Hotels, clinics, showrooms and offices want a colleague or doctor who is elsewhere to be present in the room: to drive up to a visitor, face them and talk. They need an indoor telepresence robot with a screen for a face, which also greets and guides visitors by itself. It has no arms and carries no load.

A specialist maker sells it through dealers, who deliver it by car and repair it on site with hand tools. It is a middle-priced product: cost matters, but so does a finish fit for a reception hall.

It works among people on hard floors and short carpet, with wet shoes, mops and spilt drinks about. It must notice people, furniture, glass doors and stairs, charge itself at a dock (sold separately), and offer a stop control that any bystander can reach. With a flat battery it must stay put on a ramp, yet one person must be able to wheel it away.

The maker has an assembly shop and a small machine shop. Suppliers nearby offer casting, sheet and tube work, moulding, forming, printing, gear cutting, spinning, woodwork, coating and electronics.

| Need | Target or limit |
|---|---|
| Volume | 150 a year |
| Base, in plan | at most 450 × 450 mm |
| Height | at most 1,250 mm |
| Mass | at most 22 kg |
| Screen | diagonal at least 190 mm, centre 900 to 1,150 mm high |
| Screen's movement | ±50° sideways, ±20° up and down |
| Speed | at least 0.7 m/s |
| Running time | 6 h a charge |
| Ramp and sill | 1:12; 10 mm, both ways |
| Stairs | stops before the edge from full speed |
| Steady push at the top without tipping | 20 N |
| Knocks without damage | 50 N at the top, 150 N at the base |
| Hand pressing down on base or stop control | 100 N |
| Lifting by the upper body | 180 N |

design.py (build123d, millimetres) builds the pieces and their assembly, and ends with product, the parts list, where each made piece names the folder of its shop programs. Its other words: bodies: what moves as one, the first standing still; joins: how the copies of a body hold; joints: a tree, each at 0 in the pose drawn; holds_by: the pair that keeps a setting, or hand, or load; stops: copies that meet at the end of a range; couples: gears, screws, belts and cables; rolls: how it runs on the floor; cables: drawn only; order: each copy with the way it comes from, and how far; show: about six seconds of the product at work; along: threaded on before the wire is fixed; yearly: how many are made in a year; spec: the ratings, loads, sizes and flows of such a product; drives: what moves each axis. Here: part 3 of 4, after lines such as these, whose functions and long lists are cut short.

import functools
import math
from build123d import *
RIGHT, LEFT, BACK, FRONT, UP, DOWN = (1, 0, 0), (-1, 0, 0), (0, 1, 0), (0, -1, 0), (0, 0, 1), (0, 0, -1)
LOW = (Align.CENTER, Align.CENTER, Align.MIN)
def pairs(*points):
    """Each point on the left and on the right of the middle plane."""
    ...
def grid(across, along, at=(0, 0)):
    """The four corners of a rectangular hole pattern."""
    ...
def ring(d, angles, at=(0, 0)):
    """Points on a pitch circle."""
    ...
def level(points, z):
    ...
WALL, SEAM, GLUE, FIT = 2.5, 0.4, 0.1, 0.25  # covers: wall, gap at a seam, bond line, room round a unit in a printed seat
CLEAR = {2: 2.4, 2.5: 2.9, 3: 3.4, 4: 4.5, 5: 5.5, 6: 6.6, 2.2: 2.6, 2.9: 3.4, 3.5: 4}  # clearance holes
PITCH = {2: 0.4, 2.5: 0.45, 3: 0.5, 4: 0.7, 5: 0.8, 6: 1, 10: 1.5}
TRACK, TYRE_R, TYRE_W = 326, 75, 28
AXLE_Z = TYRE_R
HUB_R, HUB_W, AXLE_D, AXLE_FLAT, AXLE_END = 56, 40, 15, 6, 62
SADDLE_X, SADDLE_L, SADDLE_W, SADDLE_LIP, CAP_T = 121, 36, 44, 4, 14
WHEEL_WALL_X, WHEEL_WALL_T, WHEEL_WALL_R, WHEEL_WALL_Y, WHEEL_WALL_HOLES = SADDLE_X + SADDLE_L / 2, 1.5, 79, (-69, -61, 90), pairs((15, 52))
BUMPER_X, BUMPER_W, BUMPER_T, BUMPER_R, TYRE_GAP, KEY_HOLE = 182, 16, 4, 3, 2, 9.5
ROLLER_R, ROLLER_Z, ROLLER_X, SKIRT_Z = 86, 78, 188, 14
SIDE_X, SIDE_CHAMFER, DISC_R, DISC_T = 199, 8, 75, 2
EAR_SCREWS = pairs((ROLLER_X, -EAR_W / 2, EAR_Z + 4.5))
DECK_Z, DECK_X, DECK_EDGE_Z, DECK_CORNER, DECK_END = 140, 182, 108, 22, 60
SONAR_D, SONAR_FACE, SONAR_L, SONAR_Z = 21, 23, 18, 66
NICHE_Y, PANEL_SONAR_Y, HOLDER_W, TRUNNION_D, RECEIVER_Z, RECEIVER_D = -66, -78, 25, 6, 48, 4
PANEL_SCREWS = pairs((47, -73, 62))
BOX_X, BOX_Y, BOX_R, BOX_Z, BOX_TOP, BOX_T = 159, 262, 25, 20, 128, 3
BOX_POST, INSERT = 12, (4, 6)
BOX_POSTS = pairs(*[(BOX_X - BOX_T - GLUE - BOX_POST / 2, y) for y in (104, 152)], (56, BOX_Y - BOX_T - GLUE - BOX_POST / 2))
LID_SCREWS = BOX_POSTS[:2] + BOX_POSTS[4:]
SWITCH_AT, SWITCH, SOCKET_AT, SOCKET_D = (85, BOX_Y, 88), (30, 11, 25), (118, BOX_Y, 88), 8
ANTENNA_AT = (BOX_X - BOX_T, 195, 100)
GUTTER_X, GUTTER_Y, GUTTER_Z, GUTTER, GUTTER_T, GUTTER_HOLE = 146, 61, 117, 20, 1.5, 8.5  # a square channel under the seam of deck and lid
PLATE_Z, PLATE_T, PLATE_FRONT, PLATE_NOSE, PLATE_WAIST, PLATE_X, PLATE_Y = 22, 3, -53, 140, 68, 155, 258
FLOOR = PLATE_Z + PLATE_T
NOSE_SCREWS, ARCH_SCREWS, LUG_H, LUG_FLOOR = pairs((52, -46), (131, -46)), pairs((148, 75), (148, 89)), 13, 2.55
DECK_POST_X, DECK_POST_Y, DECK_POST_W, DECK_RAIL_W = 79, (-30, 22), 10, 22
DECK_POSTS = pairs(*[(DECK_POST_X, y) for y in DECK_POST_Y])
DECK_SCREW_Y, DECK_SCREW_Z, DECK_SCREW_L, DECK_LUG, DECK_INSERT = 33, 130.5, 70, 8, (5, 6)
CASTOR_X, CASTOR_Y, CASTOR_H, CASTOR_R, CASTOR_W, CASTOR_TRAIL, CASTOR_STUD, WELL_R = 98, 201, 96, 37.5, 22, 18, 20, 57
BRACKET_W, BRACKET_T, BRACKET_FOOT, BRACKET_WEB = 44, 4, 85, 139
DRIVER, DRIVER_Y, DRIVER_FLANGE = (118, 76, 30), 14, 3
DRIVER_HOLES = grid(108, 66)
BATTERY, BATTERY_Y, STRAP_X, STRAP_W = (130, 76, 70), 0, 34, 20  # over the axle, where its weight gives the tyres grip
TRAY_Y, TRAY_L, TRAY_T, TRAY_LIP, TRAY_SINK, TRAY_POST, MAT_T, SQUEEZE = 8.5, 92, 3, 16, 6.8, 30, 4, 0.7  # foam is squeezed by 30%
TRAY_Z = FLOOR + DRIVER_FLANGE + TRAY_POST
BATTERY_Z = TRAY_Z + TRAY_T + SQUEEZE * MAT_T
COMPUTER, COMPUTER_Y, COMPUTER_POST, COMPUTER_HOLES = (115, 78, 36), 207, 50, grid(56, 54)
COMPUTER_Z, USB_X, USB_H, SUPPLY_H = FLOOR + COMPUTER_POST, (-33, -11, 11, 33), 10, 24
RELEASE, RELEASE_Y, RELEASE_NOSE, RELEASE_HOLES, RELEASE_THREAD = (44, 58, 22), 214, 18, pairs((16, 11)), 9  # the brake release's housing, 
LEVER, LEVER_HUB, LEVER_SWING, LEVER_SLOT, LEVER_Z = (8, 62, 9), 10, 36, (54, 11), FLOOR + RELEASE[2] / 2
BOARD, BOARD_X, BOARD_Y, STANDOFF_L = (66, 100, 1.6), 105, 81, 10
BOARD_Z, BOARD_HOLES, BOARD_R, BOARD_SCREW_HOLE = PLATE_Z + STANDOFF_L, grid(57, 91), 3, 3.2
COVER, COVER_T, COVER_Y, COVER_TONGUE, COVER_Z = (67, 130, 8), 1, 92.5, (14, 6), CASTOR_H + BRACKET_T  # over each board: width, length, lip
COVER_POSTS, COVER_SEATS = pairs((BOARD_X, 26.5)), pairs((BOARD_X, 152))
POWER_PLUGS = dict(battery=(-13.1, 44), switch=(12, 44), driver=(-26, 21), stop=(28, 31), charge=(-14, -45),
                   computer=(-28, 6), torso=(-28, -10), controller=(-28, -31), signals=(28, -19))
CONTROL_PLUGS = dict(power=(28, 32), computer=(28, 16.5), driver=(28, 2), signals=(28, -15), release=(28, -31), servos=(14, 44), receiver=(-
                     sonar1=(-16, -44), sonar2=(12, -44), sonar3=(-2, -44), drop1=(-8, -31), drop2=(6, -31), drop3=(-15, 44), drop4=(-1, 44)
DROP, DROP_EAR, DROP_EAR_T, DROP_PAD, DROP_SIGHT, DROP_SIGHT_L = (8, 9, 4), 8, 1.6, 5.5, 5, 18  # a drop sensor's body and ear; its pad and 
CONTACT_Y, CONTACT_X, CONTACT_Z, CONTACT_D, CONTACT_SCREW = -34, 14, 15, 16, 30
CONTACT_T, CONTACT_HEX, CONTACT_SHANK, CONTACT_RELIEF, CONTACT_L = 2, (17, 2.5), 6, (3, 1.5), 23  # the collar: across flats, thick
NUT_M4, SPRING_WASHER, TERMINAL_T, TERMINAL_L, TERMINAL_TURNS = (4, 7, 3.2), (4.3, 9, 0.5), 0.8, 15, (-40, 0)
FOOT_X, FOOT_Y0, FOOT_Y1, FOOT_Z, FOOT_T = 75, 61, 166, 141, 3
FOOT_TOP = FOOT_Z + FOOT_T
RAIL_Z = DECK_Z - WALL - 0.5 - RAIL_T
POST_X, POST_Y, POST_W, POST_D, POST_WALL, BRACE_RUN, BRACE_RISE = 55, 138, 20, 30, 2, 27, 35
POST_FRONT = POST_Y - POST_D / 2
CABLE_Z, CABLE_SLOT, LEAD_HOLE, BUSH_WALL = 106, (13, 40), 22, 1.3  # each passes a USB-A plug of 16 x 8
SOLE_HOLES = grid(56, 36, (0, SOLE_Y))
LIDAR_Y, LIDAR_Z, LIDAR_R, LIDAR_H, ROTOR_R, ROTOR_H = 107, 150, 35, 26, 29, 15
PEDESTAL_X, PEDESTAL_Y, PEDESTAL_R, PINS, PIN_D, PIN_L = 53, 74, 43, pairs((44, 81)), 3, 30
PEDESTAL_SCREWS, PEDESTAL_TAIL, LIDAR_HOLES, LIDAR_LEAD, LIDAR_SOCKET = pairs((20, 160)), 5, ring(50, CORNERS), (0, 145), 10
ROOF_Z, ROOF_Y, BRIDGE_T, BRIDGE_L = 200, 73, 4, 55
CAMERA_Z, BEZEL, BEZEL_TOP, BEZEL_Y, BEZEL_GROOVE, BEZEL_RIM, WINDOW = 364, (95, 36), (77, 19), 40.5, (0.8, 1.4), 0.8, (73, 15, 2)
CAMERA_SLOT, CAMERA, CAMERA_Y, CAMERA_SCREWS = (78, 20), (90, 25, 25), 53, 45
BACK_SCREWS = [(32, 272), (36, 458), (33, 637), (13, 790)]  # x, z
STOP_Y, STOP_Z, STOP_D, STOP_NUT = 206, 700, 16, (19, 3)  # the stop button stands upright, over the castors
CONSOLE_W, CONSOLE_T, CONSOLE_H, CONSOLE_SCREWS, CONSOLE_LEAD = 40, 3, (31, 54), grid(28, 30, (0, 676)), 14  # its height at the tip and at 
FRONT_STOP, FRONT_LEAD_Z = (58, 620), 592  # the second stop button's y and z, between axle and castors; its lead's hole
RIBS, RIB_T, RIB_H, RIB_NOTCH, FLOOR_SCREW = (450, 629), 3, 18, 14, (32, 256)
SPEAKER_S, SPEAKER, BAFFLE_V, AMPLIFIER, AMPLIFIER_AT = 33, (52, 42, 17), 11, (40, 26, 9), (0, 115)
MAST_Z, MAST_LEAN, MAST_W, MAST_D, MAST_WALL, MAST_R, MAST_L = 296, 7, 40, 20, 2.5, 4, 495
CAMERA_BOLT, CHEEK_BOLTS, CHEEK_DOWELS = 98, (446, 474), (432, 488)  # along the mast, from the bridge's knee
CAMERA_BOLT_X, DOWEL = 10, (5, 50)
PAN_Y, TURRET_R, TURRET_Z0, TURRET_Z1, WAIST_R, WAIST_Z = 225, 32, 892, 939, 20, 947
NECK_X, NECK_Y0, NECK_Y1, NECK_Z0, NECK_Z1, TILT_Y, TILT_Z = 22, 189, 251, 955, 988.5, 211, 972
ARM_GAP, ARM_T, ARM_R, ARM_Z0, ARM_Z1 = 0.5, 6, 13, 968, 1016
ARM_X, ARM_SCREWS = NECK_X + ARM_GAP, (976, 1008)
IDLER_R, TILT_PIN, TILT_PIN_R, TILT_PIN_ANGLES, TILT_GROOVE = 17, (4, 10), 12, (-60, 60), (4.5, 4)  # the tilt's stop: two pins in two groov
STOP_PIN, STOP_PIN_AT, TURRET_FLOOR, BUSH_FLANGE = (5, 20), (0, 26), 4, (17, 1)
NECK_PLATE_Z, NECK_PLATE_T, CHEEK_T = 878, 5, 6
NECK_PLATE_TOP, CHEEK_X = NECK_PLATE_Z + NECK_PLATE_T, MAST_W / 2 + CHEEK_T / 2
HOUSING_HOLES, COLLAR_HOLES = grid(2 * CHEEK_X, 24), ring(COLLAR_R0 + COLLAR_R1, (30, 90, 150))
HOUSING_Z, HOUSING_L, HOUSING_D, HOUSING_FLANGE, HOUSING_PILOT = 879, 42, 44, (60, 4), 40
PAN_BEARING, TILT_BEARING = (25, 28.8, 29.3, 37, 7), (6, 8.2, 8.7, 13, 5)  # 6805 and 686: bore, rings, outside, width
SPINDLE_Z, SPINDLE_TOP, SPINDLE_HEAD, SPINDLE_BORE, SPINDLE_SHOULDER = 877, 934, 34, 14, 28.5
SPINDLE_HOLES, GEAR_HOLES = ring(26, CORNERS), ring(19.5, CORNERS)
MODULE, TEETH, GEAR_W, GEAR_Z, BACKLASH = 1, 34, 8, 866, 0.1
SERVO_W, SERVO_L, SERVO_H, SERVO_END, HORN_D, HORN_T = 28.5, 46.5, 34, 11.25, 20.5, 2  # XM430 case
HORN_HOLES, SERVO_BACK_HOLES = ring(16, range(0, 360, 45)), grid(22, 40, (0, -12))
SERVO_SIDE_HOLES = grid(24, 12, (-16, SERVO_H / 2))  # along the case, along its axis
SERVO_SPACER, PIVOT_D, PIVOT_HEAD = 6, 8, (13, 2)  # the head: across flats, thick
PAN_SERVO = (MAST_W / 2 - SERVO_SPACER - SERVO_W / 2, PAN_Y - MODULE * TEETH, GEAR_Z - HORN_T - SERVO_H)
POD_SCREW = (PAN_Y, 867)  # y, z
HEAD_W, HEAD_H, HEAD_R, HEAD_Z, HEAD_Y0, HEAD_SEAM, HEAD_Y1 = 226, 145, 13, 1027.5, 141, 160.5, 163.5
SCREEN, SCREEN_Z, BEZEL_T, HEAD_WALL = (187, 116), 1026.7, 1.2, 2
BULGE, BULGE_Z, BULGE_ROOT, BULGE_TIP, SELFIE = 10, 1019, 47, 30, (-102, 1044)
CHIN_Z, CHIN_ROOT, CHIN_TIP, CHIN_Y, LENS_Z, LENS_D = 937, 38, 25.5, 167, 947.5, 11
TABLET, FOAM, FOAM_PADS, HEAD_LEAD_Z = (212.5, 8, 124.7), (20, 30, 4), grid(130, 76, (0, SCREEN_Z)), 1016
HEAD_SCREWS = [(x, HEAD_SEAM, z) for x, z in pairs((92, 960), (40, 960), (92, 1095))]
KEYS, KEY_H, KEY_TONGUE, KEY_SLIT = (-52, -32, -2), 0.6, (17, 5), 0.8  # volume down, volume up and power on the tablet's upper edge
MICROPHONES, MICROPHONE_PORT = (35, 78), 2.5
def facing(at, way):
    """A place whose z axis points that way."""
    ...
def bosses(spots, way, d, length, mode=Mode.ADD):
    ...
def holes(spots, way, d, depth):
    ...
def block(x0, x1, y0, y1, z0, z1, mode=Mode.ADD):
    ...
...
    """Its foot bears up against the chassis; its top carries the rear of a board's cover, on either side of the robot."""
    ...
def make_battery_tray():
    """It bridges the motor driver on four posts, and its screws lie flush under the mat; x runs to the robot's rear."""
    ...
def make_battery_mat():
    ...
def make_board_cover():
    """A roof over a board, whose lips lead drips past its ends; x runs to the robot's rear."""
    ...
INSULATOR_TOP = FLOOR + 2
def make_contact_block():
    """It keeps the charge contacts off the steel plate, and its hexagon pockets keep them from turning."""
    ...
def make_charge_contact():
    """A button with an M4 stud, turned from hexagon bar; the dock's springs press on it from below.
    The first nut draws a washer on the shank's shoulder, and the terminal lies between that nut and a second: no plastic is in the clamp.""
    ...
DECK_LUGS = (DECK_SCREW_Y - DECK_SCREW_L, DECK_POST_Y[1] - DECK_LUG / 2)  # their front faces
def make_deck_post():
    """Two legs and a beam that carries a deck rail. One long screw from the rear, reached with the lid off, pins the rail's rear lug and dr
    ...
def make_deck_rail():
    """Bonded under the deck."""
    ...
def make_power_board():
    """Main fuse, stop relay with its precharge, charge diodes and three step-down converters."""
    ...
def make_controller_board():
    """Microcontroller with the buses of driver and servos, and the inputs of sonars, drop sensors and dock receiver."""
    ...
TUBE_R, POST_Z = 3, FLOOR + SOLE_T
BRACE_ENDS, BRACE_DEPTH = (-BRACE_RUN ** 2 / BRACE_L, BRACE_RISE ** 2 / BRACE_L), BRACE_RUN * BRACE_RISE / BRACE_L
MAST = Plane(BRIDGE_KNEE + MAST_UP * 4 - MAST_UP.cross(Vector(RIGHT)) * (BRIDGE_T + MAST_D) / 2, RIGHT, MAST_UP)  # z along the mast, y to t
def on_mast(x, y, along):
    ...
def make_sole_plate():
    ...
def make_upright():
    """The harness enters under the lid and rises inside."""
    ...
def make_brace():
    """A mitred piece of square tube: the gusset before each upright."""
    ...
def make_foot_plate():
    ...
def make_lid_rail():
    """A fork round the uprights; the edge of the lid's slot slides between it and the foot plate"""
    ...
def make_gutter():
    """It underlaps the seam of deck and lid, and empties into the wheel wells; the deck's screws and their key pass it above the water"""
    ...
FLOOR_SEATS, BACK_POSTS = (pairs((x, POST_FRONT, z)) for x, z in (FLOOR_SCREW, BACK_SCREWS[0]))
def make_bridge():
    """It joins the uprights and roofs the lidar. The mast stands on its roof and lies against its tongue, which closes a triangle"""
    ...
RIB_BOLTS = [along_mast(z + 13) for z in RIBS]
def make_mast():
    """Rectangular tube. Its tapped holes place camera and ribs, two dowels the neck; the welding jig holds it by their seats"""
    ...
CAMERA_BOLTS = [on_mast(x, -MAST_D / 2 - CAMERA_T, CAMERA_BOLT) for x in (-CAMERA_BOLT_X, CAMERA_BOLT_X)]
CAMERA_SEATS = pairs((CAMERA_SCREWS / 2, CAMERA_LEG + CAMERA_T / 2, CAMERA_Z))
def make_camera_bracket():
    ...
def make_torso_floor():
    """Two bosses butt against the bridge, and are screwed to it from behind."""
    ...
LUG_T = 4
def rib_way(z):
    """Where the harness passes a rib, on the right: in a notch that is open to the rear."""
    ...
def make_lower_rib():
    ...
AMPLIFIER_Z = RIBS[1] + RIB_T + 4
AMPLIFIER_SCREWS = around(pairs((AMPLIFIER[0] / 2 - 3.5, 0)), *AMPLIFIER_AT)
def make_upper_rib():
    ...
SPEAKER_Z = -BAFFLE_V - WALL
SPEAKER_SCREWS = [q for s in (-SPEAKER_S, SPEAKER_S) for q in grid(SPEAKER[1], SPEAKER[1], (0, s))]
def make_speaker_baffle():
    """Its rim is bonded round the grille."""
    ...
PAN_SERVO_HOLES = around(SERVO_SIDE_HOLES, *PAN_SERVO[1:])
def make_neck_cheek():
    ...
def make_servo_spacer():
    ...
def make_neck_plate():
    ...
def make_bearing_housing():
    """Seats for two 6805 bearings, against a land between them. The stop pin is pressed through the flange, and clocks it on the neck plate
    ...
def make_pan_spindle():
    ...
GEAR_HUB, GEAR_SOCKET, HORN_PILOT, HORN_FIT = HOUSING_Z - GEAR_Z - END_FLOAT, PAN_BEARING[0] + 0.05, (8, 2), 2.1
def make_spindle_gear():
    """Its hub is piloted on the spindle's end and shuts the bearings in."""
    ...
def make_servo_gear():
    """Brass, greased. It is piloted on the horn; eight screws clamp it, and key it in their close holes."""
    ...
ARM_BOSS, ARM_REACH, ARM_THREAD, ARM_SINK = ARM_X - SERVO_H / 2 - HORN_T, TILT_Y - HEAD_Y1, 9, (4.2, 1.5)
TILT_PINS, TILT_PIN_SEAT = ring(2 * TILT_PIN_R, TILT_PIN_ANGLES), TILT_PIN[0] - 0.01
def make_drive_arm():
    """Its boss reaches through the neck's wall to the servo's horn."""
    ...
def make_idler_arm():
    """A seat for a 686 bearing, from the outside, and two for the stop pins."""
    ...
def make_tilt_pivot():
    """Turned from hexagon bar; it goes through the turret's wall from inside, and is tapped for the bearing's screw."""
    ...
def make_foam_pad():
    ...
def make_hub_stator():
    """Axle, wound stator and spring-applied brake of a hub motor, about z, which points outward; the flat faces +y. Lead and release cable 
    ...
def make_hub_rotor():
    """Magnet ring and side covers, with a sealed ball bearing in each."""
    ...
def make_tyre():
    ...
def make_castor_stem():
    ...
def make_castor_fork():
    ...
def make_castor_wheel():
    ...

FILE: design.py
def make_release_housing():
    """About the lever's pivot. The two release cables and the contact's lead leave its front face; the flanks of its mouth stop the lever."""
    w, d, h = RELEASE
    with BuildPart() as p:
        block(-w / 2, w / 2, -RELEASE_NOSE, d - RELEASE_NOSE, 0, h)
        fillet(p.edges().filter_by(Axis.Z), 3)
        with BuildSketch(Plane.XY.offset(h / 2)):
            Circle(LEVER_HUB + 0.05)
            Polygon((0, 0), *ring(2 * d, (90 - LEVER_SWING / 2, 90 + LEVER_SWING / 2)), align=None)
            with PolarLocations(0, 2, 90 - LEVER_SWING / 2, LEVER_SWING, endpoint=True):
                Rectangle(d, LEVER[0] + 0.04, align=(Align.MIN, Align.CENTER))
        extrude(amount=LEVER[2] / 2 + 0.05, both=True, mode=Mode.SUBTRACT)
        holes(level(RELEASE_HOLES, 0), UP, 4, RELEASE_THREAD)
    return p.part


def make_release_lever():
    """It catches at both ends of its swing: as drawn the brakes work, at the other end they are lifted."""
    with BuildPart() as p:
        with BuildSketch():
            Circle(LEVER_HUB)
            with Locations((0, LEVER[1] / 2)):
                SlotOverall(LEVER[1], LEVER[0], rotation=90)
        extrude(amount=LEVER[2] / 2, both=True)
    return p.part


def make_ring_terminal():
    with BuildPart() as p:
        with BuildSketch():
            Circle(4)
            Rectangle(TERMINAL_L, 3, align=(Align.MIN, Align.CENTER))
        extrude(amount=TERMINAL_T)
        bosses([(TERMINAL_L, 0, 1.5)], LEFT, 4, 8)
        holes([(0, 0, 0)], UP, WASHERS[4][0], TERMINAL_T)
    return p.part


def make_battery():
    with BuildPart() as p:
        Box(*BATTERY, align=LOW)
        fillet(p.edges(), 3)
    return p.part


def make_battery_strap():
    height = BATTERY_Z + BATTERY[2] - TRAY_Z
    with BuildPart() as p:
        with BuildSketch(Plane.YZ):
            with Locations((0, height / 2)):
                RectangleRounded(BATTERY[1] + 3, height + 3, 2)
                RectangleRounded(BATTERY[1], height, 0.5, mode=Mode.SUBTRACT)
        extrude(amount=STRAP_W / 2, both=True)
    return p.part


def make_motor_driver():
    """Terminals for the motors at its sides, for supply and bus at its rear."""
    w, d, h = DRIVER
    with BuildPart() as p:
        Box(w, d, DRIVER_FLANGE, align=LOW)
        Box(w - 22, d, h, align=LOW)
        with Locations((0, 0, h)), GridLocations(8, 0, 10, 1):
            Box(4, d, 10, mode=Mode.SUBTRACT)
        block(3 - w / 2, w / 2 - 3, -26, -6, 5, 20)
        for x in (-25, 25):
            block(x - 12, x + 12, d / 2, d / 2 + 8, 8, 23)
        holes(level(DRIVER_HOLES, 0), UP, CLEAR[3], DRIVER_FLANGE)
    return p.part


def make_computer():
    w, d, h = COMPUTER
    with BuildPart() as p:
        with BuildSketch():
            RectangleRounded(w, d, 8)
        extrude(amount=h)
        with Locations((0, 0, h)), GridLocations(7, 0, 13, 1):
            Box(3, d - 24, 6, mode=Mode.SUBTRACT)
        with Locations(*[(x, -d / 2, USB_H) for x in USB_X], (USB_X[-1], -d / 2, SUPPLY_H)):  # four USB sockets and the supply's
            Box(13, 12, 6, mode=Mode.SUBTRACT)
        holes(level(COMPUTER_HOLES, 0), UP, 3, 7)
    return p.part


def make_drop_sensor():
    """Its face lies at z = 0, and it looks along z."""
    w, d, h = DROP
    with BuildPart() as p:
        block(-w / 2, w / 2, -d / 2, d / 2, -h, 0)
        block(0, DROP_EAR + 3, -d / 2, d / 2, -DROP_EAR_T, 0)
        holes([(DROP_EAR, 0, 0)], DOWN, CLEAR[2.2], DROP_EAR_T)
        holes(pairs((1.2, 0, 0)), DOWN, 1.6, 0.5)
    return p.part


def make_sonar():
    r = SONAR_D / 2
    return turned([(0, -SONAR_L), (r, -SONAR_L), (r, 0), (SONAR_FACE / 2, 0), (SONAR_FACE / 2, 0.7), (SONAR_FACE / 2 - 0.8, 1.5), (8, 1.5), (8, 1), (7.4, 1), (7.4, 1.5), (0, 1.5)])


def make_dock_receiver():
    depth = NICHE_Y + WALL - PANEL_SONAR_Y
    with BuildPart() as p:
        add(turned([(0, -depth), (RECEIVER_D / 2, -depth), (RECEIVER_D / 2, -2), (RECEIVER_D / 4, -1), (0, -1)]))
        block(-5, 5, -5, 5, -depth - 4, -depth)
    return p.part


def make_stop_button():
    return turned([(0, -30), (STOP_D / 2, -30), (STOP_D / 2, 0), (11, 0), (11, 4), (6, 4), (6, 10), (15, 10), (16, 12), (15, 16), (9, 19), (0, 20)])

def make_charging_socket():
    """A DC socket 5.5 x 2.1."""
    return turned([(0, -13), (3.25, -13), (3.25, -8), (SOCKET_D / 2, -8), (SOCKET_D / 2, 0), (5, 0), (5, 2), (2.9, 2), (2.9, -7), (0, -7)])


def make_main_switch():
    """Its two spring catches hold behind the wall."""
    w, h, body = SWITCH[0] / 2 - 0.1, SWITCH[1] / 2 - 0.1, SWITCH[2] - 8
    with BuildPart() as p:
        block(-w, w, -h, h, -body, 0)
        block(-w - 1.5, w + 1.5, -h - 1.5, h + 1.5, 0, 2)
        with BuildSketch(Plane.XZ):
            Polygon((3 - w, 2), (w - 3, 2), (w - 3, 6), (0, 3), (3 - w, 2.6), align=None)
            Polygon(*mirrored([(w, -12), (w + 1, -BOX_T - 0.6), (w + 1, -BOX_T - 0.1)]), align=None)
        extrude(amount=h - 1, both=True)
        for x in (-3.5, 3.5):
            block(x - 0.4, x + 0.4, -3.15, 3.15, -SWITCH[2], -body)
    return p.part


def make_antenna():
    with BuildPart() as p:
        Box(45, 12, 0.5, align=LOW)
        Box(6, 4, 2, align=LOW)
    return p.part


def make_lidar_base():
    with BuildPart() as p:
        add(turned([(0, 0), (LIDAR_R, 0), (LIDAR_R, LIDAR_H - 0.5), (12.05, LIDAR_H - 0.5), (12.05, LIDAR_H - 3), (14, LIDAR_H - 3), (14, LIDAR_H - 8), (0, LIDAR_H - 8)]))
        holes(level(LIDAR_HOLES, 0), UP, 3, 7)
        block(-5, 5, LIDAR_R - 4, LIDAR_R, LIDAR_SOCKET - 2.5, LIDAR_SOCKET + 2.5, Mode.SUBTRACT)  # the lead's socket, at the rear
    return p.part


def make_lidar_rotor():
    top = LIDAR_H + ROTOR_H
    with BuildPart() as p:
        add(turned([(0, LIDAR_H - 7.95), (13.9, LIDAR_H - 7.95), (13.9, LIDAR_H - 3.05), (12, LIDAR_H - 3.05), (12, LIDAR_H), (ROTOR_R, LIDAR_H), (ROTOR_R, top - 1), (ROTOR_R - 1, top), (0, top)]))
        with BuildSketch(Plane((0, 0, LIDAR_H + ROTOR_H / 2), z_dir=(*ring(2, [-30])[0], 0)).offset(ROTOR_R - 2)):  # the beam's window round its lens
            Ellipse(6, 3.5)
            Ellipse(3.5, 1.5, mode=Mode.SUBTRACT)
        extrude(amount=3, mode=Mode.SUBTRACT)
    return p.part


def make_depth_camera():
    w, d, h = CAMERA
    with BuildPart() as p:
        with BuildSketch(Plane.XZ):
            RectangleRounded(w, h, 9)
        extrude(amount=-d)
        holes([(x, 0, 0) for x in (-25, -4, 12, 25)], BACK, 8, 1)
        holes(pairs((CAMERA_SCREWS / 2, d, 0)), FRONT, 3, 5)
    return p.part


def make_speaker():
    side, pitch, depth = SPEAKER
    with BuildPart() as p:
        with BuildSketch():
            RectangleRounded(side, side, 5)
        extrude(amount=-2)
        add(turned([(0, -2), (23, -2), (17, -9), (17, -depth), (0, -depth)]))
        add(turned([(0, 1), (0, -3), (6, -5), (20, -0.5), (20, 1)]), mode=Mode.SUBTRACT)
        holes(level(grid(pitch, pitch), 0), DOWN, CLEAR[2.9], 2)
    return p.part


def make_amplifier():
    w, d, h = AMPLIFIER
    with BuildPart() as p:
        Box(w, d, 1.6, align=LOW)
        block(-6, 6, -5, 3, 0, 6)
        for y in (4 - d / 2, d / 2 - 4):
            block(-12, 12, y - 3, y + 3, 0, h)
        holes([(x - AMPLIFIER_AT[0], 0, 0) for x, _ in AMPLIFIER_SCREWS], UP, CLEAR[2.9], 2)
    return p.part


SERVO_THREAD, HORN_THREAD = 4.5, 5


def make_servo_case():
    """The output axis is z, the back lies at z = 0, the case runs toward -y."""
    with BuildPart() as p:
        with BuildSketch() as s:
            with Locations((0, SERVO_END - SERVO_L / 2)):
                Rectangle(SERVO_W, SERVO_L)
            chamfer(s.vertices(), 2)
        extrude(amount=SERVO_H)
        holes([(0, 0, SERVO_H)], DOWN, HORN_D + 0.1, HORN_THREAD - HORN_T + 0.05)
        holes(level(SERVO_BACK_HOLES, 0), UP, 2.5, SERVO_THREAD)
        holes([(SERVO_W / 2, y, z) for y, z in SERVO_SIDE_HOLES], LEFT, 2.5, SERVO_THREAD + 0.5)
    return p.part


def make_servo_horn():
    face = SERVO_H + HORN_T
    with BuildPart() as p:
        bosses([(0, 0, face)], DOWN, HORN_D, HORN_THREAD)
        bosses([(0, 0, face)], UP, HORN_PILOT[0] - 0.1, HORN_PILOT[1])
        holes(level(HORN_HOLES, face), DOWN, 2, HORN_THREAD)
    return p.part


def make_bearing_ring(inside, outside, width):
    with BuildPart() as p:
        Cylinder(outside / 2, width, align=LOW)
        Hole(inside / 2)
    return p.part


def make_tablet():
    w, t, h = TABLET
    with BuildPart() as p:
        with BuildSketch(Plane.XZ):
            RectangleRounded(w, h, 9)
        extrude(amount=-t)
        block(-SCREEN[0] / 2 - 1, SCREEN[0] / 2 + 1, 0, 1, -SCREEN[1] / 2 - 1, SCREEN[1] / 2 + 1, Mode.SUBTRACT)
        block(-w / 2, 7 - w / 2, t / 2 - 1.3, t / 2 + 1.3, BULGE_Z - SCREEN_Z - 4.2, BULGE_Z - SCREEN_Z + 4.2, Mode.SUBTRACT)  # USB-C socket
        for x in KEYS:
            block(x - 5, x + 5, t / 2 - 1, t / 2 + 1, h / 2, h / 2 + KEY_H)
        holes([(x, t / 2, h / 2) for x in MICROPHONES], DOWN, 1, 2)
    return p.part


def make_display():
    with BuildPart() as p:
        with BuildSketch(Plane.XZ):
            RectangleRounded(SCREEN[0] - 0.6, SCREEN[1] - 0.6, 2.7)
        extrude(amount=-1)
    return p.part


def make_tablet_plug():
    with BuildPart() as p:
        block(0, 6.6, -1.25, 1.25, -4.15, 4.15)
        block(-12, 0, -3.2, 11, -6, 6)
    return p.part


def make_chin_camera():
    with BuildPart() as p:
        add(turned([(0, -BEZEL_T), (LENS_D / 2, -BEZEL_T), (LENS_D / 2, -0.4), (4, -0.4), (2.5, -0.1), (0, 0)]))
        block(-7, 7, -7, 7, -BEZEL_T - 14, -BEZEL_T)
    return p.part


# ---------------------------------------------------------------- standard parts

WASHERS = {3: (3.2, 7, 0.5), 4: (4.3, 9, 0.8)}
HEX_KEY = {2: 1.5, 2.5: 2, 3: 2.5, 4: 3, 5: 4, 6: 5}


def keyed(blank, top, across, depth):
    with BuildPart() as p:
        add(blank)
        with BuildSketch(Plane.XY.offset(top)):
            RegularPolygon(across / 2, 6, major_radius=False)
        extrude(amount=-depth, mode=Mode.SUBTRACT)
    return p.part


def crossed(blank, top, d):
    with BuildPart() as p:
        add(blank)
        with Locations((0, 0, top)), PolarLocations(0, 2, angular_range=180):
            Box(d, 0.25 * d, 0.7 * d, mode=Mode.SUBTRACT)
    return p.part


@functools.cache
def make_screw(standard, d, length):
    r = d / 2
    if standard == "ISO4762":
        head = {2: 3.8, 2.5: 4.5, 3: 5.5, 4: 7, 5: 8.5, 6: 10}[d] / 2
        return keyed(turned([(0, -length), (r, -length), (r, 0), (head, 0), (head, d), (0, d)]), d, HEX_KEY[d], 0.55 * d)
    if standard == "ISO7380":
        head, high = {3: 5.7, 4: 7.6, 5: 9.5, 6: 10.5}[d] / 2, 0.55 * d
        return keyed(turned([(0, -length), (r, -length), (r, 0), (head, 0), (head, 0.15 * high), (0.8 * head, 0.65 * high), (0.45 * head, high), (0, high)]), high, 0.64 * d, 0.6 * high)
    if standard == "ISO10642":
        head = 1.12 * d
        return keyed(turned([(0, -length), (r, -length), (r, r - head), (head, 0), (0, 0)]), 0, 0.64 * d, 0.35 * d)
    tip = [(0, -length), (0.2 * r, -length), (r, 0.8 * d - length)]
    return crossed(turned([*tip, (r, 0), (0.95 * d, 0), (0.95 * d, 0.48 * d), (0.62 * d, 0.83 * d), (0, 0.83 * d)]), 0.83 * d, d)


def make_nut(d, flats, height):
    with BuildPart() as p:
        with BuildSketch():
            RegularPolygon(flats / 2, 6, major_radius=False)
            Circle(d / 2, mode=Mode.SUBTRACT)
        extrude(amount=height)
    return p.part


def make_lock_nut(d, flats, height, overall):
    with BuildPart() as p:
        add(make_nut(d, flats, height))
        add(turned([(d / 2, height), (0.47 * flats, height), (0.4 * flats, overall), (d / 2, overall)]))
    return p.part


def make_insert(outside, length):
    return turned([(outside / 2 - 0.5, -length), (outside / 2, -length), (outside / 2, 0), (outside / 2 - 0.5, 0)])


def make_clinch_nut():
    return turned([(2, -0.9), (CLINCH_D / 2, -0.9), (CLINCH_D / 2, 0), (3.95, 0), (3.95, 2), (2, 2)])


def make_rod(d, length):
    return turned([(0, 0), (d / 2 - 0.2, 0), (d / 2, 0.2), (d / 2, length - 0.2), (d / 2 - 0.2, length), (0, length)])


def make_sleeve(inside, outside, height):
    return turned([(inside / 2, 0), (outside / 2, 0), (outside / 2, height), (inside / 2, height)])


def make_cable_bush(wall, width, length):
    """A nylon snap bush for a round or oval hole; its flange lies on z = 0, its barbs catch behind the wall."""
    with BuildPart() as p:
        for grow, z0, z1, mode in ((1.5, 0, 1.5, Mode.ADD), (-0.05, -wall - 2.5, 0, Mode.ADD), (0.5, -wall - 1.1, -wall - 0.1, Mode.ADD), (-BUSH_WALL, -wall - 2.5, 1.5, Mode.SUBTRACT)):
            with BuildSketch(Plane.XY.offset(z0)):
                if length > width:
                    SlotOverall(length + 2 * grow, width + 2 * grow)
                else:
                    Circle(width / 2 + grow)
            extrude(amount=z1 - z0, mode=mode)
    return p.part


def make_spindle_bush():
    """It lines the pan spindle's bore; the turret shuts its flange in."""
    r, low = SPINDLE_BORE / 2 - 0.1, GEAR_Z - SPINDLE_TOP
    return turned([(r - 0.5, low), (r, low), (r, 0), (BUSH_FLANGE[0] / 2, 0), (BUSH_FLANGE[0] / 2, BUSH_FLANGE[1]), (r - 0.5, BUSH_FLANGE[1])])


def make_hex_spacer(length):
    with BuildPart() as p:
        with BuildSketch():
            RegularPolygon(2.75, 6, major_radius=False)
        extrude(amount=length)
        bosses([(0, 0, 0)], DOWN, 3, 6)
        holes([(0, 0, length)], DOWN, 3, 7)
    return p.part


# ---------------------------------------------------------------- places

SIDES = (-1, 1)
WHEELS = [Plane((s * TRACK / 2, 0, AXLE_Z), (0, s, 0), (s, 0, 0)).location for s in SIDES]
ROLLER_ENDS = [Plane((s * ROLLER_X, 0, ROLLER_Z), (0, s, 0), (s, 0, 0)).location for s in SIDES]
CASTORS = [Pos(s * CASTOR_X, CASTOR_Y) for s in SIDES]
SONARS = [sonar_place(-1), sonar_place(1), facing((0, PANEL_SONAR_Y, SONAR_Z), FRONT)]
ANTENNAS = [Plane((s * ANTENNA_AT[0], *ANTENNA_AT[1:]), BACK, (-s, 0, 0)).location for s in SIDES]
BRACES = [Plane((s * POST_X, POST_FRONT, FOOT_TOP), (0, BRACE_RUN, BRACE_RISE), RIGHT).location * Pos(0, BRACE_DEPTH - POST_W / 2) for s in SIDES]
DROP_HOLDERS = [Pos(s * (BOX_X - BOX_R), BOX_Y - BOX_R) * Rot(0, 0, 90 - 45 * s) for s in SIDES]
DROP_SENSORS = FRONT_DROPS + [holder * HOLDER_DROP for holder in DROP_HOLDERS]
STOP_BUTTONS = [Pos(0, STOP_Y, STOP_Z), Pos(0, *FRONT_STOP)]
CONTACT_NUT_Z = INSULATOR_TOP + WASHERS[4][2]
TERMINAL_Z = CONTACT_NUT_Z + NUT_M4[2]
TERMINALS = [Pos(*spot, TERMINAL_Z) * Rot(0, 0, turn) for spot, turn in zip(CONTACTS, TERMINAL_TURNS)]
PAN = Pos(0, PAN_Y)
MESH = 180 / TEETH + 2 * math.degrees(math.atan(PAN_SERVO[0] / (MODULE * TEETH)))  # a tooth of one gear stands in a gap of the other
PAN_HORN = Pos(PAN_SERVO) * Rot(0, 0, MESH)
PAN_BEARINGS = [PAN * Pos(0, 0, z) for z in (HOUSING_Z, HOUSING_Z + HOUSING_L - PAN_BEARING[4])]
DRIVE_ARM, IDLER_ARM = (Plane((x, TILT_Y, TILT_Z), BACK, RIGHT).location for x in (ARM_X, -ARM_X - ARM_T))
TABLET_AT = Pos(0, HEAD_Y0 + BEZEL_T, SCREEN_Z)
BACK_SEATS = [back_place(x, z) for x, z in pairs(*BACK_SCREWS)]


def copies(piece, places):
    return [place * piece for place in places]


def at(points, z):
    return [Pos(x, y, z) for x, y in points]


def heads(spots, way):
    """Places for screws whose heads lie at those spots and face that way."""
    return [facing(p, way) for p in spots]


def side_heads(spots):
    return [facing(p, (math.copysign(1, tuple(p)[0]), 0, 0)) for p in spots]


# Metric screws that clamp metal to metal go in with a medium threadlocker. All that touch plastic go in dry, as it would crack ABS.
SCREWS = {  # standard, diameter, length, places
    "Contact block screw": ("ISO7380", 3, 6, heads(level(CONTACT_SCREWS, CONTACT_Z + CONTACT_T + 2), DOWN)),
    "Saddle screw": ("ISO7380", 6, 16, heads(level(SADDLE_SCREWS, PLATE_Z), DOWN)),
    "Axle cap screw": ("ISO4762", 6, 30, at(SADDLE_SCREWS, BUMPER_Z + BUMPER_T)),
    "Wheel wall screw": ("ISO7380", 3, 8, side_heads(pairs(*[(WHEEL_WALL_X + WHEEL_WALL_T, y, z) for y, z in WHEEL_WALL_HOLES]))),
    "Castor bracket screw": ("ISO7380", 4, 8, at(BRACKET_SCREWS, FLOOR)),
    "Release screw": ("ISO7380", 4, 10, heads(level(RELEASE_SCREWS, PLATE_Z), DOWN)),
    "Tray screw": ("ISO10642", 3, 8, at(TRAY_POSTS, TRAY_Z + TRAY_T)),
    "Drop sensor screw": ("TAPPING", 2.2, 6.5, [place * facing((DROP_EAR, 0, -DROP_EAR_T), DOWN) for place in DROP_SENSORS]),
    "Cover screw": ("ISO7380", 3, 6, at(COVER_POSTS + COVER_SEATS, COVER_Z + COVER_T)),
    "Computer screw": ("ISO7380", 3, 8, heads(level(COMPUTER_POSTS, PLATE_Z), DOWN)),
    "Board screw": ("ISO7380", 3, 8, at(STANDOFFS, BOARD_Z + BOARD[2])),
    "Panel screw": ("TAPPING", 2.9, 9.5, heads([(x, y + WALL, z) for x, y, z in PANEL_SCREWS], BACK)),
    "Roller screw": ("ISO7380", 4, 10, at(NOSE_SCREWS, FLOOR + LUG_FLOOR + WASHERS[4][2])),  # 0.6 N m, which presses the washers on the lugs with 15 MPa
    "Arch screw": ("TAPPING", 3.5, 13, heads(level(ARCH_SCREWS, PLATE_Z), DOWN)),
    "Ear screw": ("TAPPING", 2.9, 9.5, side_heads(EAR_SCREWS)),
    "Box screw": ("TAPPING", 3.5, 13, heads(level(BOX_POSTS, PLATE_Z), DOWN)),
    "Deck post screw": ("TAPPING", 3.5, 13, heads(level(DECK_POSTS, PLATE_Z), DOWN)),
    "Deck screw": ("ISO4762", 4, DECK_SCREW_L, heads(pairs((DECK_POST_X, DECK_SCREW_Y, DECK_SCREW_Z)), BACK)),
    "Lid screw": ("ISO7380", 3, 8, at(LID_SCREWS, DECK_Z + WASHERS[3][2])),
    "Sole screw": ("ISO7380", 6, 10, heads(level(SOLE_HOLES, PLATE_Z), DOWN)),
    "Lidar screw": ("ISO7380", 3, 8, heads(level(around(LIDAR_HOLES, 0, LIDAR_Y), LIDAR_Z - 3), DOWN)),
    "Pedestal screw": ("ISO7380", 4, 8, at(PEDESTAL_SCREWS, FOOT_TOP + PEDESTAL_TAIL)),
    "Guard screw": ("ISO7380", PIN_D, PIN_L, at(PINS, ROOF_Z + BRIDGE_T)),
    "Camera bracket screw": ("ISO7380", 5, 8, heads(CAMERA_BOLTS, -MAST.y_dir)),
    "Camera screw": ("ISO7380", 3, 6, heads(CAMERA_SEATS, BACK)),
    "Rib screw": ("ISO7380", 5, 10, side_heads([on_mast(k * (MAST_W / 2 + LUG_T), 0, s) for s in RIB_BOLTS for k in SIDES])),
    "Floor screw": ("TAPPING", 3.5, 13, heads(FLOOR_SEATS, BACK)),
    "Speaker screw": ("TAPPING", 2.9, 9.5, heads([GRILLE.from_local_coords((x, y, SPEAKER_Z - 2)) for x, y in SPEAKER_SCREWS], -GRILLE.z_dir)),
    "Amplifier screw": ("TAPPING", 2.9, 9.5, at(AMPLIFIER_SCREWS, AMPLIFIER_Z + 1.6)),
    "Back screw": ("TAPPING", 3.5, 9.5, [facing(*seat) for seat in BACK_SEATS[2:]]),
    "Console screw": ("TAPPING", 3.5, 13, [facing(point, -out) for point, out in (back_place(*spot, WALL) for spot in CONSOLE_SCREWS)]),
    "Back post screw": ("ISO7380", 3, 8, heads([point for point, _ in BACK_SEATS[:2]], BACK)),
    "Cheek screw": ("ISO7380", 5, 12, side_heads([on_mast(k * (MAST_W / 2 + CHEEK_T), 0, s) for s in CHEEK_BOLTS for k in SIDES])),
    "Pan servo screw": ("ISO4762", 2.5, 16, heads([(MAST_W / 2 + CHEEK_T, y, z) for y, z in PAN_SERVO_HOLES], RIGHT)),
    "Servo gear screw": ("ISO4762", 2, 10, [PAN_HORN * place for place in at(HORN_HOLES, SERVO_H + HORN_T + GEAR_W)]),
    "Spindle gear screw": ("ISO4762", 2.5, 20, heads(level(around(GEAR_HOLES, 0, PAN_Y), GEAR_Z), DOWN)),
    "Housing screw": ("ISO4762", 3, 16, at(around(HOUSING_HOLES, 0, PAN_Y), NECK_PLATE_TOP + HOUSING_FLANGE[1])),
    "Collar screw": ("TAPPING", 2.9, 13, heads(level(around(COLLAR_HOLES, 0, PAN_Y), NECK_PLATE_Z), DOWN)),
    "Pod screw": ("ISO4762", 3, 8, side_heads(pairs((MAST_W / 2 + CHEEK_T + 3, *POD_SCREW)))),
    "Turret screw": ("ISO4762", 3, 10, at(around(SPINDLE_HOLES, 0, PAN_Y), SPINDLE_TOP + TURRET_FLOOR)),
    "Tilt servo screw": ("ISO4762", 2.5, 6, heads([(TILT_SERVO * Pos(x, y, SERVO_H / 2 - NECK_X + 2.7)).position for x, y in SERVO_BACK_HOLES], LEFT)),
    "Neck lid screw": ("ISO4762", 2.5, 6, heads([p + Vector(0, 0, 3) for p in NECK_LID_SCREWS], UP)),
    "Horn screw": ("ISO4762", 2, 10, [DRIVE_ARM * place for place in at(HORN_HOLES, ARM_T - ARM_SINK[1])]),
    "Pivot screw": ("ISO4762", 3, 8, heads([(-ARM_X - ARM_T - WASHERS[3][2], TILT_Y, TILT_Z)], LEFT)),
    "Yoke screw": ("ISO4762", 3, 10, heads([(s * (ARM_X + ARM_T / 2), HEAD_SEAM, z) for z in ARM_SCREWS for s in SIDES], FRONT)),
    "Head screw": ("TAPPING", 2.2, 9.5, heads([(x, HEAD_Y1, z) for x, _, z in HEAD_SCREWS], BACK)),
}


def screws(name):
    return copies(make_screw(*SCREWS[name][:3]), SCREWS[name][3])


if __name__ == "__main__":
    assembly = Compound(children=[
        Pos(0, 0, PLATE_Z) * make_chassis_plate(),  # Chassis plate-1
        *copies(make_sleeve(3, STANDOFF_D, STANDOFF_L), at(STANDOFFS, PLATE_Z)),  # Standoff
        *copies(make_clinch_nut(), heads(level(NOSE_SCREWS, PLATE_Z), DOWN)),  # Clinch nut
        Location() * make_contact_block(),  # Contact block-1
        *copies(make_charge_contact(), at(CONTACTS, CONTACT_Z)),  # Charge contact
        *copies(make_sleeve(*WASHERS[4]), at(CONTACTS, INSULATOR_TOP)),  # Contact washer
        *copies(make_nut(*NUT_M4), at(CONTACTS, CONTACT_NUT_Z) + at(CONTACTS, TERMINAL_Z + TERMINAL_T + SPRING_WASHER[2])),  # Contact nut
        *copies(make_ring_terminal(), TERMINALS),  # Ring terminal
        *copies(make_sleeve(*SPRING_WASHER), at(CONTACTS, TERMINAL_Z + TERMINAL_T)),  # Contact spring washer
        *copies(make_axle_saddle(), [Pos(s * SADDLE_X, 0, FLOOR) * Rot(0, 0, 90 - 90 * s) for s in SIDES]),  # Axle saddle
        *copies(make_wheel_wall(), at([(-WHEEL_WALL_X - WHEEL_WALL_T, 0), (WHEEL_WALL_X, 0)], 0)),  # Wheel wall
        *copies(make_axle_cap(), at(pairs((SADDLE_X, 0)), CAP_Z)),  # Axle cap
        Pos(0, 0, BUMPER_Z) * make_bumper_bar(),  # Bumper bar-1
        *copies(make_hub_stator(), WHEELS),  # Hub stator
        *copies(make_hub_rotor(), WHEELS),  # Hub rotor
        *copies(make_tyre(), WHEELS),  # Tyre
        *copies(make_castor_bracket(), at(pairs((CASTOR_X, 0)), 0)),  # Castor bracket
        *copies(make_castor_stem(), CASTORS),  # Castor stem
        *copies(make_castor_fork(), CASTORS),  # Castor fork
        *copies(make_castor_wheel(), [c * facing((0, CASTOR_TRAIL, CASTOR_R), RIGHT) for c in CASTORS]),  # Castor wheel
        *copies(make_lock_nut(10, 16, 8.4, 11.4), [c * Pos(0, 0, CASTOR_H + BRACKET_T) for c in CASTORS]),  # Castor nut
        Pos(0, RELEASE_Y, FLOOR) * make_release_housing(),  # Release housing-1
        Pos(0, RELEASE_Y, LEVER_Z) * Rot(0, 0, LEVER_SWING / 2) * make_release_lever(),  # Release lever-1
        Pos(0, DRIVER_Y, FLOOR) * make_motor_driver(),  # Motor driver-1
        *copies(make_hex_spacer(TRAY_POST), at(TRAY_POSTS, FLOOR + DRIVER_FLANGE)),  # Tray post
        Pos(0, TRAY_Y, TRAY_Z) * Rot(0, 0, 90) * make_battery_tray(),  # Battery tray-1
        Pos(0, BATTERY_Y, TRAY_Z + TRAY_T) * make_battery_mat(),  # Battery mat-1
        Pos(0, BATTERY_Y, BATTERY_Z) * make_battery(),  # Battery-1
        *copies(make_battery_strap(), at(pairs((STRAP_X, BATTERY_Y)), TRAY_Z)),  # Battery strap
        *copies(make_hex_spacer(COMPUTER_POST), heads(level(COMPUTER_POSTS, COMPUTER_Z), DOWN)),  # Computer post
        Pos(0, COMPUTER_Y, COMPUTER_Z) * make_computer(),  # Computer-1
        Pos(BOARD_X, BOARD_Y, BOARD_Z) * make_power_board(),  # Power board-1
        Pos(-BOARD_X, BOARD_Y, BOARD_Z) * make_controller_board(),  # Controller board-1
        *copies(make_hex_spacer(COVER_Z - FLOOR), at(COVER_POSTS, FLOOR)),  # Cover post
        *copies(make_board_cover(), [Pos(s * BOARD_X, COVER_Y, COVER_Z) * Rot(0, 0, 90) for s in SIDES]),  # Board cover
        *copies(make_drop_sensor(), DROP_SENSORS),  # Drop sensor
        *copies(make_drop_sensor_holder(), DROP_HOLDERS),  # Drop sensor holder
        Location() * make_roller_shell(),  # Roller shell-1
        Location() * make_left_horn_saddle(),  # Left horn saddle-1
        Location() * make_right_horn_saddle(),  # Right horn saddle-1
        *copies(make_sleeve(*WASHERS[4]), at(NOSE_SCREWS, FLOOR + LUG_FLOOR)),  # Roller washer
        Location() * make_left_arch(),  # Left arch-1
        Location() * make_right_arch(),  # Right arch-1
        Location() * make_sensor_panel(),  # Sensor panel-1
        *copies(make_sonar(), SONARS),  # Sonar
        facing((0, PANEL_SONAR_Y, RECEIVER_Z), FRONT) * make_dock_receiver(),  # Dock receiver-1
        *copies(make_side_cap(), ROLLER_ENDS),  # Side cap
        *copies(make_side_disc(), [end * Pos(0, 0, SIDE_X - ROLLER_X - DISC_T) for end in ROLLER_ENDS]),  # Side disc
        Location() * make_deck(),  # Deck-1
        *copies(make_deck_post(), at(pairs((DECK_POST_X, 0)), 0)),  # Deck post
        *copies(make_deck_rail(), at(pairs((DECK_POST_X, 0)), 0)),  # Deck rail
        *copies(make_insert(*DECK_INSERT), heads(pairs((DECK_POST_X, DECK_LUGS[0], DECK_SCREW_Z)), FRONT)),  # Deck insert

        Location() * make_box_wall(),  # Box wall-1
        *copies(make_box_post(), at(BOX_POSTS, FLOOR)),  # Box post
        *copies(make_insert(*INSERT), at(LID_SCREWS, FLOOR + BOX_POST_L)),  # Lid insert
        Plane(SWITCH_AT, RIGHT, BACK).location * make_main_switch(),  # Main switch-1
        facing(SOCKET_AT, BACK) * make_charging_socket(),  # Charging socket-1
        facing(Vector(SOCKET_AT) - Vector(0, BOX_T, 0), FRONT) * make_nut(SOCKET_D, 13, 4),  # Socket nut-1
        *copies(make_antenna(), ANTENNAS),  # Antenna
        Location() * make_lid(),  # Lid-1
        *copies(make_sleeve(*WASHERS[3]), at(LID_SCREWS, DECK_Z)),  # Lid washer
        Pos(0, 0, FLOOR) * make_sole_plate(),  # Sole plate-1
        *copies(make_upright(), at(pairs((POST_X, POST_Y)), POST_Z)),  # Upright
        Pos(0, 0, FOOT_Z) * make_foot_plate(),  # Foot plate-1
        Pos(0, 0, RAIL_Z) * make_lid_rail(),  # Lid rail-1
        Pos(0, GUTTER_Y, GUTTER_Z) * make_gutter(),  # Gutter-1
        *copies(make_brace(), BRACES),  # Brace
        Location() * make_bridge(),  # Bridge-1
        *copies(make_cable_bush(POST_WALL, *CABLE_SLOT), [Plane(p, UP, FRONT).location for p in pairs((POST_X, POST_FRONT, CABLE_Z))]),  # Upright bush
        Pos(*LIDAR_LEAD, FOOT_TOP) * make_cable_bush(FOOT_T, LEAD_HOLE, LEAD_HOLE),  # Foot bush-1
        Location() * make_pedestal(),  # Pedestal-1
        Pos(0, LIDAR_Y, LIDAR_Z) * make_lidar_base(),  # Lidar base-1
        Pos(0, LIDAR_Y, LIDAR_Z) * make_lidar_rotor(),  # Lidar rotor-1
        *copies(make_hex_spacer(POST_D), heads(BACK_POSTS, BACK)),  # Back post
        MAST.location * make_mast(),  # Mast-1
        *copies(make_rod(*DOWEL), heads([on_mast(-DOWEL[1] / 2, 0, s) for s in CHEEK_DOWELS], RIGHT)),  # Cheek dowel
        Location() * make_camera_bracket(),  # Camera bracket-1
        Pos(0, CAMERA_Y, CAMERA_Z) * make_depth_camera(),  # Depth camera-1
        Location() * make_torso_front(),  # Torso front-1
        Location() * make_camera_bezel(),  # Camera bezel-1
        Plane((0, BEZEL_Y + WINDOW[2], CAMERA_Z), RIGHT, FRONT).location * make_camera_window(),  # Camera window-1
        Location() * make_torso_floor(),  # Torso floor-1
        Location() * make_lower_rib(),  # Lower rib-1
        Location() * make_upper_rib(),  # Upper rib-1
        Pos(*AMPLIFIER_AT, AMPLIFIER_Z) * make_amplifier(),  # Amplifier-1
        Location() * make_speaker_baffle(),  # Speaker baffle-1
        *copies(make_speaker(), [GRILLE.location * Pos(0, s * SPEAKER_S, SPEAKER_Z) for s in SIDES]),  # Speaker
        Location() * make_torso_back(),  # Torso back-1
        Location() * make_stop_console(),  # Stop console-1
        Location() * make_front_console(),  # Front console-1
        *copies(make_stop_button(), STOP_BUTTONS),  # Stop button
        *copies(make_nut(STOP_D, *STOP_NUT), [button * Plane((0, 0, -CONSOLE_T), BACK, DOWN).location for button in STOP_BUTTONS]),  # Button nut
        Location() * make_pod(),  # Pod-1
        *copies(make_neck_cheek(), [Pos(s * CHEEK_X - CHEEK_T / 2, 0, 0) for s in SIDES]),  # Neck cheek
        Plane((MAST_W / 2 - SERVO_SPACER, *PAN_SERVO[1:]), BACK, RIGHT).location * make_servo_spacer(),  # Servo spacer-1
        *copies(make_servo_case(), [Pos(PAN_SERVO), TILT_SERVO]),  # Servo case
        *copies(make_servo_horn(), [PAN_HORN, TILT_SERVO]),  # Servo horn
        PAN_HORN * Pos(0, 0, SERVO_H + HORN_T) * make_servo_gear(),  # Servo gear-1
        PAN * Pos(0, 0, NECK_PLATE_Z) * make_neck_plate(),  # Neck plate-1
        PAN * Pos(0, 0, HOUSING_Z) * make_bearing_housing(),  # Bearing housing-1
        *copies(make_bearing_ring(*PAN_BEARING[2:]), PAN_BEARINGS),  # Pan bearing outer ring
        *copies(make_bearing_ring(*PAN_BEARING[:2], PAN_BEARING[4]), PAN_BEARINGS),  # Pan bearing inner ring
        PAN * Pos(*STOP_PIN_AT, NECK_PLATE_Z) * make_rod(*STOP_PIN),  # Stop pin-1
        PAN * Pos(0, 0, SPINDLE_Z) * make_pan_spindle(),  # Pan spindle-1
        PAN * Pos(0, 0, GEAR_Z) * make_spindle_gear(),  # Spindle gear-1
        PAN * Pos(0, 0, SPINDLE_TOP) * make_spindle_bush(),  # Spindle bush-1
        PAN * make_collar(),  # Collar-1
        Location() * make_turret(),  # Turret-1
        Location() * make_neck_lid(),  # Neck lid-1
        Plane((-SERVO_H / 2, TILT_Y, TILT_Z), UP, LEFT).location * make_tilt_pivot(),  # Tilt pivot-1
        IDLER_ARM * make_bearing_ring(*TILT_BEARING[2:]),  # Tilt bearing outer ring-1
        IDLER_ARM * make_bearing_ring(*TILT_BEARING[:2], TILT_BEARING[4]),  # Tilt bearing inner ring-1
        facing((-ARM_X - ARM_T, TILT_Y, TILT_Z), LEFT) * make_sleeve(*WASHERS[3]),  # Pivot washer-1
        DRIVE_ARM * make_drive_arm(),  # Drive arm-1
        IDLER_ARM * make_idler_arm(),  # Idler arm-1
        *copies(make_rod(*TILT_PIN), [IDLER_ARM * place for place in at(TILT_PINS, 0)]),  # Tilt stop pin
        Location() * make_head_back(),  # Head back-1
        *copies(make_foam_pad(), [Plane((x, HEAD_Y0 + BEZEL_T + TABLET[1] + SQUEEZE * FOAM[2], z), RIGHT, FRONT).location for x, z in FOAM_PADS]),  # Foam pad
        Location() * make_head_frame(),  # Head frame-1
        TABLET_AT * make_tablet(),  # Tablet-1
        TABLET_AT * make_display(),  # Display-1
        TABLET_AT * Pos(-TABLET[0] / 2, TABLET[1] / 2, BULGE_Z - SCREEN_Z) * make_tablet_plug(),  # Tablet plug-1
        Plane((0, HEAD_Y0, LENS_Z), RIGHT, FRONT).location * make_chin_camera(),  # Chin camera-1
        *screws("Contact block screw"),  # Contact block screw
        *screws("Saddle screw"),  # Saddle screw
        *screws("Axle cap screw"),  # Axle cap screw
        *screws("Wheel wall screw"),  # Wheel wall screw
        *screws("Castor bracket screw"),  # Castor bracket screw
        *screws("Release screw"),  # Release screw
        *screws("Tray screw"),  # Tray screw
        *screws("Drop sensor screw"),  # Drop sensor screw
        *screws("Cover screw"),  # Cover screw
        *screws("Computer screw"),  # Computer screw
        *screws("Board screw"),  # Board screw
        *screws("Panel screw"),  # Panel screw
        *screws("Roller screw"),  # Roller screw
        *screws("Arch screw"),  # Arch screw
        *screws("Ear screw"),  # Ear screw
        *screws("Box screw"),  # Box screw
        *screws("Deck post screw"),  # Deck post screw
        *screws("Deck screw"),  # Deck screw
        *screws("Lid screw"),  # Lid screw
        *screws("Sole screw"),  # Sole screw
        *screws("Lidar screw"),  # Lidar screw
        *screws("Pedestal screw"),  # Pedestal screw
        *screws("Guard screw"),  # Guard screw
        *screws("Camera bracket screw"),  # Camera bracket screw
        *screws("Camera screw"),  # Camera screw
        *screws("Rib screw"),  # Rib screw
        *screws("Floor screw"),  # Floor screw
        *screws("Speaker screw"),  # Speaker screw
        *screws("Amplifier screw"),  # Amplifier screw
        *screws("Back screw"),  # Back screw
        *screws("Console screw"),  # Console screw
        *screws("Back post screw"),  # Back post screw
        *screws("Cheek screw"),  # Cheek screw
        *screws("Pan servo screw"),  # Pan servo screw
        *screws("Servo gear screw"),  # Servo gear screw
        *screws("Spindle gear screw"),  # Spindle gear screw
        *screws("Housing screw"),  # Housing screw
        *screws("Collar screw"),  # Collar screw
        *screws("Pod screw"),  # Pod screw
        *screws("Turret screw"),  # Turret screw
        *screws("Tilt servo screw"),  # Tilt servo screw
        *screws("Neck lid screw"),  # Neck lid screw
        *screws("Horn screw"),  # Horn screw
        *screws("Pivot screw"),  # Pivot screw
        *screws("Yoke screw"),  # Yoke screw
        *screws("Head screw"),  # Head screw
    ])


def named(piece, count=None):
    """The names of a piece's copies."""
    return [f"{piece}-{k + 1}" for k in range(count or len(SCREWS[piece][3]))]


def made(name, material, finish):
    return {name: {"folder": name.lower().replace(" ", "_"), "material": material, "finish": finish}}


def bought(what, finish, grams, material="ABS", **more):
    return {"bought": what, "finish": finish, "grams": grams, "material": material, **more}


def threads(d, spots, way, depth, male=False, pitch=None):
    return [{"male": male, "d": d, "pitch": pitch or PITCH[d], "from": list(p), "to": list(Vector(p) + Vector(way) * depth)} for p in spots]


def put(names, way=None, travel=60, **more):
    return {"put": [names] if isinstance(names, str) else names, **({"from": list(way), "travel": travel} if way else {}), **more}


def drive_in(name, travel=None):
    """The steps that drive the screws of one name: those that face the same way go in together."""
    steps = {}
    for copy, place in zip(named(name), SCREWS[name][3]):
        steps.setdefault(tuple(round(v, 4) for v in place.z_axis.direction), []).append(copy)
    return [put(group, way, travel or SCREWS[name][2] + 4) for way, group in steps.items()]


def group(name, *steps):
    return {"group": name, "steps": list(steps)}


def fit_drop_sensor(k):
    way = -DROP_SENSORS[k - 1].z_axis.direction
    return [put(f"Drop sensor-{k}", way, 25), put(f"Drop sensor screw-{k}", way, 10)]


def cable(d, *corners, finish="black rubber", bend=3.4):
    """A cable round corners (x, y, z) on the base, or (x, y, z, body), bent at so many diameters."""
    points, bodies = [Vector(c[:3]) for c in corners], [c[3] if len(c) > 3 else "base" for c in corners]
    ways = [(b - a).normalized() for a, b in zip(points, points[1:])]
    through = [(bodies[0], points[0], ways[0])]
    for body, point, before, after in zip(bodies[1:], points[1:], ways, ways[1:]):
        reach = bend * d * math.tan(math.radians(before.get_angle(after)) / 2)
        through += [(body, point - before * reach, before), (body, point + after * reach, after)]
    through.append((bodies[-1], points[-1], ways[-1]))
    kept = [t for k, t in enumerate(through) if k == len(through) - 1 or (t[1] - through[k + 1][1]).length > 0.5]
    return {"d": d, "finish": finish, "through": [[body, [round(v, 2) for v in point], [round(v, 3) for v in way]] for body, point, way in kept]}


def plug(side, name, height):
    """A socket on the power board (right) or the controller board (left), and the corner above it."""
    x, y = (POWER_PLUGS if side > 0 else CONTROL_PLUGS)[name]
    return [(side * BOARD_X + x, BOARD_Y + y, z) for z in (BOARD_Z + BOARD[2], height)]


def riser(side, lane, top=330):
    """One of three lanes, one above the other, into an upright and up inside it."""
    x, y, z = side * POST_X, POST_Y + 6 * (lane - 1), CABLE_Z + 8 * (1 - lane)
    return [(x, 104, z), (x, y, z), (x, y, top)]


def ribs_way(side, lane):
    """Up beside the mast, through both ribs."""
    shift = (-2.5 * side, 2.5 * side, 0)[lane], (-2, -1, 3.5)[lane]
    return [(side * rib_way(z)[0] + shift[0], rib_way(z)[1] + shift[1], z + k) for z in RIBS for k in (-12, 14)]


def cheek_way(side, y, z, x):
    """Up the outside of a cheek, and in round its front edge."""
    return [(side * 38, y, z - 60), (side * 38, y, z), (x, y, z)]


def neck_way(x, y):
    """Up the hollow spindle, under the tilt servo's nose, out of the neck and over to the head."""
    return [(x, 208, 824), (x, PAN_Y + y, 850), (x, PAN_Y + y, 943.8, "neck"), (x, 196, 956.5, "neck"), (x, 196, 985, "neck")]


def on_stop(shift):
    """Behind the mast, through the back cover into the console, to a contact of the stop button."""
    z = CONSOLE_LEAD_Z + shift
    return [(51, 141, z), (34, 170.5, z), (0, 170.5, z), (0, STOP_Y - STOP_D / 2, z)]


def usb(k):
    """A USB socket of the computer."""
    return USB_X[k], COMPUTER_FRONT + 6, USB_Z


def on_speaker(s):
    return [tuple(GRILLE.from_local_coords((x, s * SPEAKER_S, SPEAKER_Z - 12))) for x in (38, 17)]


COMPUTER_FRONT, USB_Z, DRIVER_REAR, RELEASE_FRONT = COMPUTER_Y - COMPUTER[1] / 2, COMPUTER_Z + USB_H, DRIVER_Y + DRIVER[1] / 2 + 8, RELEASE_Y - RELEASE_NOSE
AXLE_X, HUB_LEAD_Z, RELEASE_CABLE_Z = TRACK / 2 - AXLE_END, AXLE_Z - 3, AXLE_Z + 2.7
TERMINAL_LEADS = [[tuple((place * Pos(TERMINAL_L + k, 0, 1.5)).position) for k in (0, 5)] for place in TERMINALS]
SONAR_LEADS = [[tuple((place * Pos(0, 0, -SONAR_L - k)).position) for k in (0, 9)] for place in SONARS]
DROP_LEADS = [[tuple((place * Pos(0, y, -DROP[2] - k)).position) for k in (0, 4.5)] for place, y in zip(DROP_SENSORS, (0, 0, 3, 3))]
HUB_MOTOR = "6 inch brushless hub motor 24 V 100 W, with spring-applied brake 2 N m and its hand release by Bowden cable, Hall sensors, 1024-line encoder and tyre"
CASTOR = f"swivel castor {2 * CASTOR_R:.0f} mm with M10 x {CASTOR_STUD} stem, double ball race"
RELEASE_UNIT = "brake release lever for two Bowden cables, with a detent at each end and a break contact 24 V 1 A"
SERVO, LIDAR = "bus servo actuator XM430-W350 12 V 2.3 A, 353:1, 12-bit magnetic encoder", "2D lidar with brushless scan motor, 360 degrees, 12 m, USB 5 V 0.5 A"
TABLET_UNIT, STOP = "tablet 8.7 inch with camera and microphones, USB-C 5 V 2 A", "latching mushroom stop button 16 mm, two normally closed contacts, 24 V 3 A"
BLACK, WHITE, STEEL, ALUMINIUM = "#1b1b1c plastic", "#ececee plastic", "mild steel S235", "aluminium 6061-T6"
CHASSIS_STEEL = "structural steel S355"  # the plate takes the castors' blows at a sill

product = {
    "name": "Screen-faced telepresence robot",
    "yearly": 150,
    "pieces": {
        **made("Chassis plate", CHASSIS_STEEL, "zinc steel"), **made("Castor bracket", STEEL, "zinc steel"), **made("Battery tray", STEEL, "zinc steel"),
        **made("Axle saddle", ALUMINIUM, "aluminium"), **made("Axle cap", ALUMINIUM, "aluminium"), **made("Bumper bar", ALUMINIUM, "aluminium"),
        **made("Wheel wall", "aluminium 5052-H32", "aluminium"), **made("Board cover", "aluminium 5052-H32", "aluminium"),
        **made("Battery mat", "foam", "dark grey plastic"), **made("Contact block", "PA12", BLACK), **made("Charge contact", "brass C360", "nickel"),
        **made("Power board", "FR4", "green plastic"), **made("Controller board", "FR4", "green plastic"),
        **made("Roller shell", "ABS", BLACK), **made("Left horn saddle", "PA12", BLACK), **made("Right horn saddle", "PA12", BLACK),
        **made("Left arch", "PA12", BLACK), **made("Right arch", "PA12", BLACK),
        **made("Sensor panel", "PA12", BLACK), **made("Side cap", "PA12", BLACK), **made("Side disc", "ABS", "#8a8a8c plastic"),
        **made("Deck", "ABS", WHITE), **made("Deck post", "PA12", WHITE), **made("Deck rail", "PA12", WHITE), **made("Drop sensor holder", "PA12", BLACK),
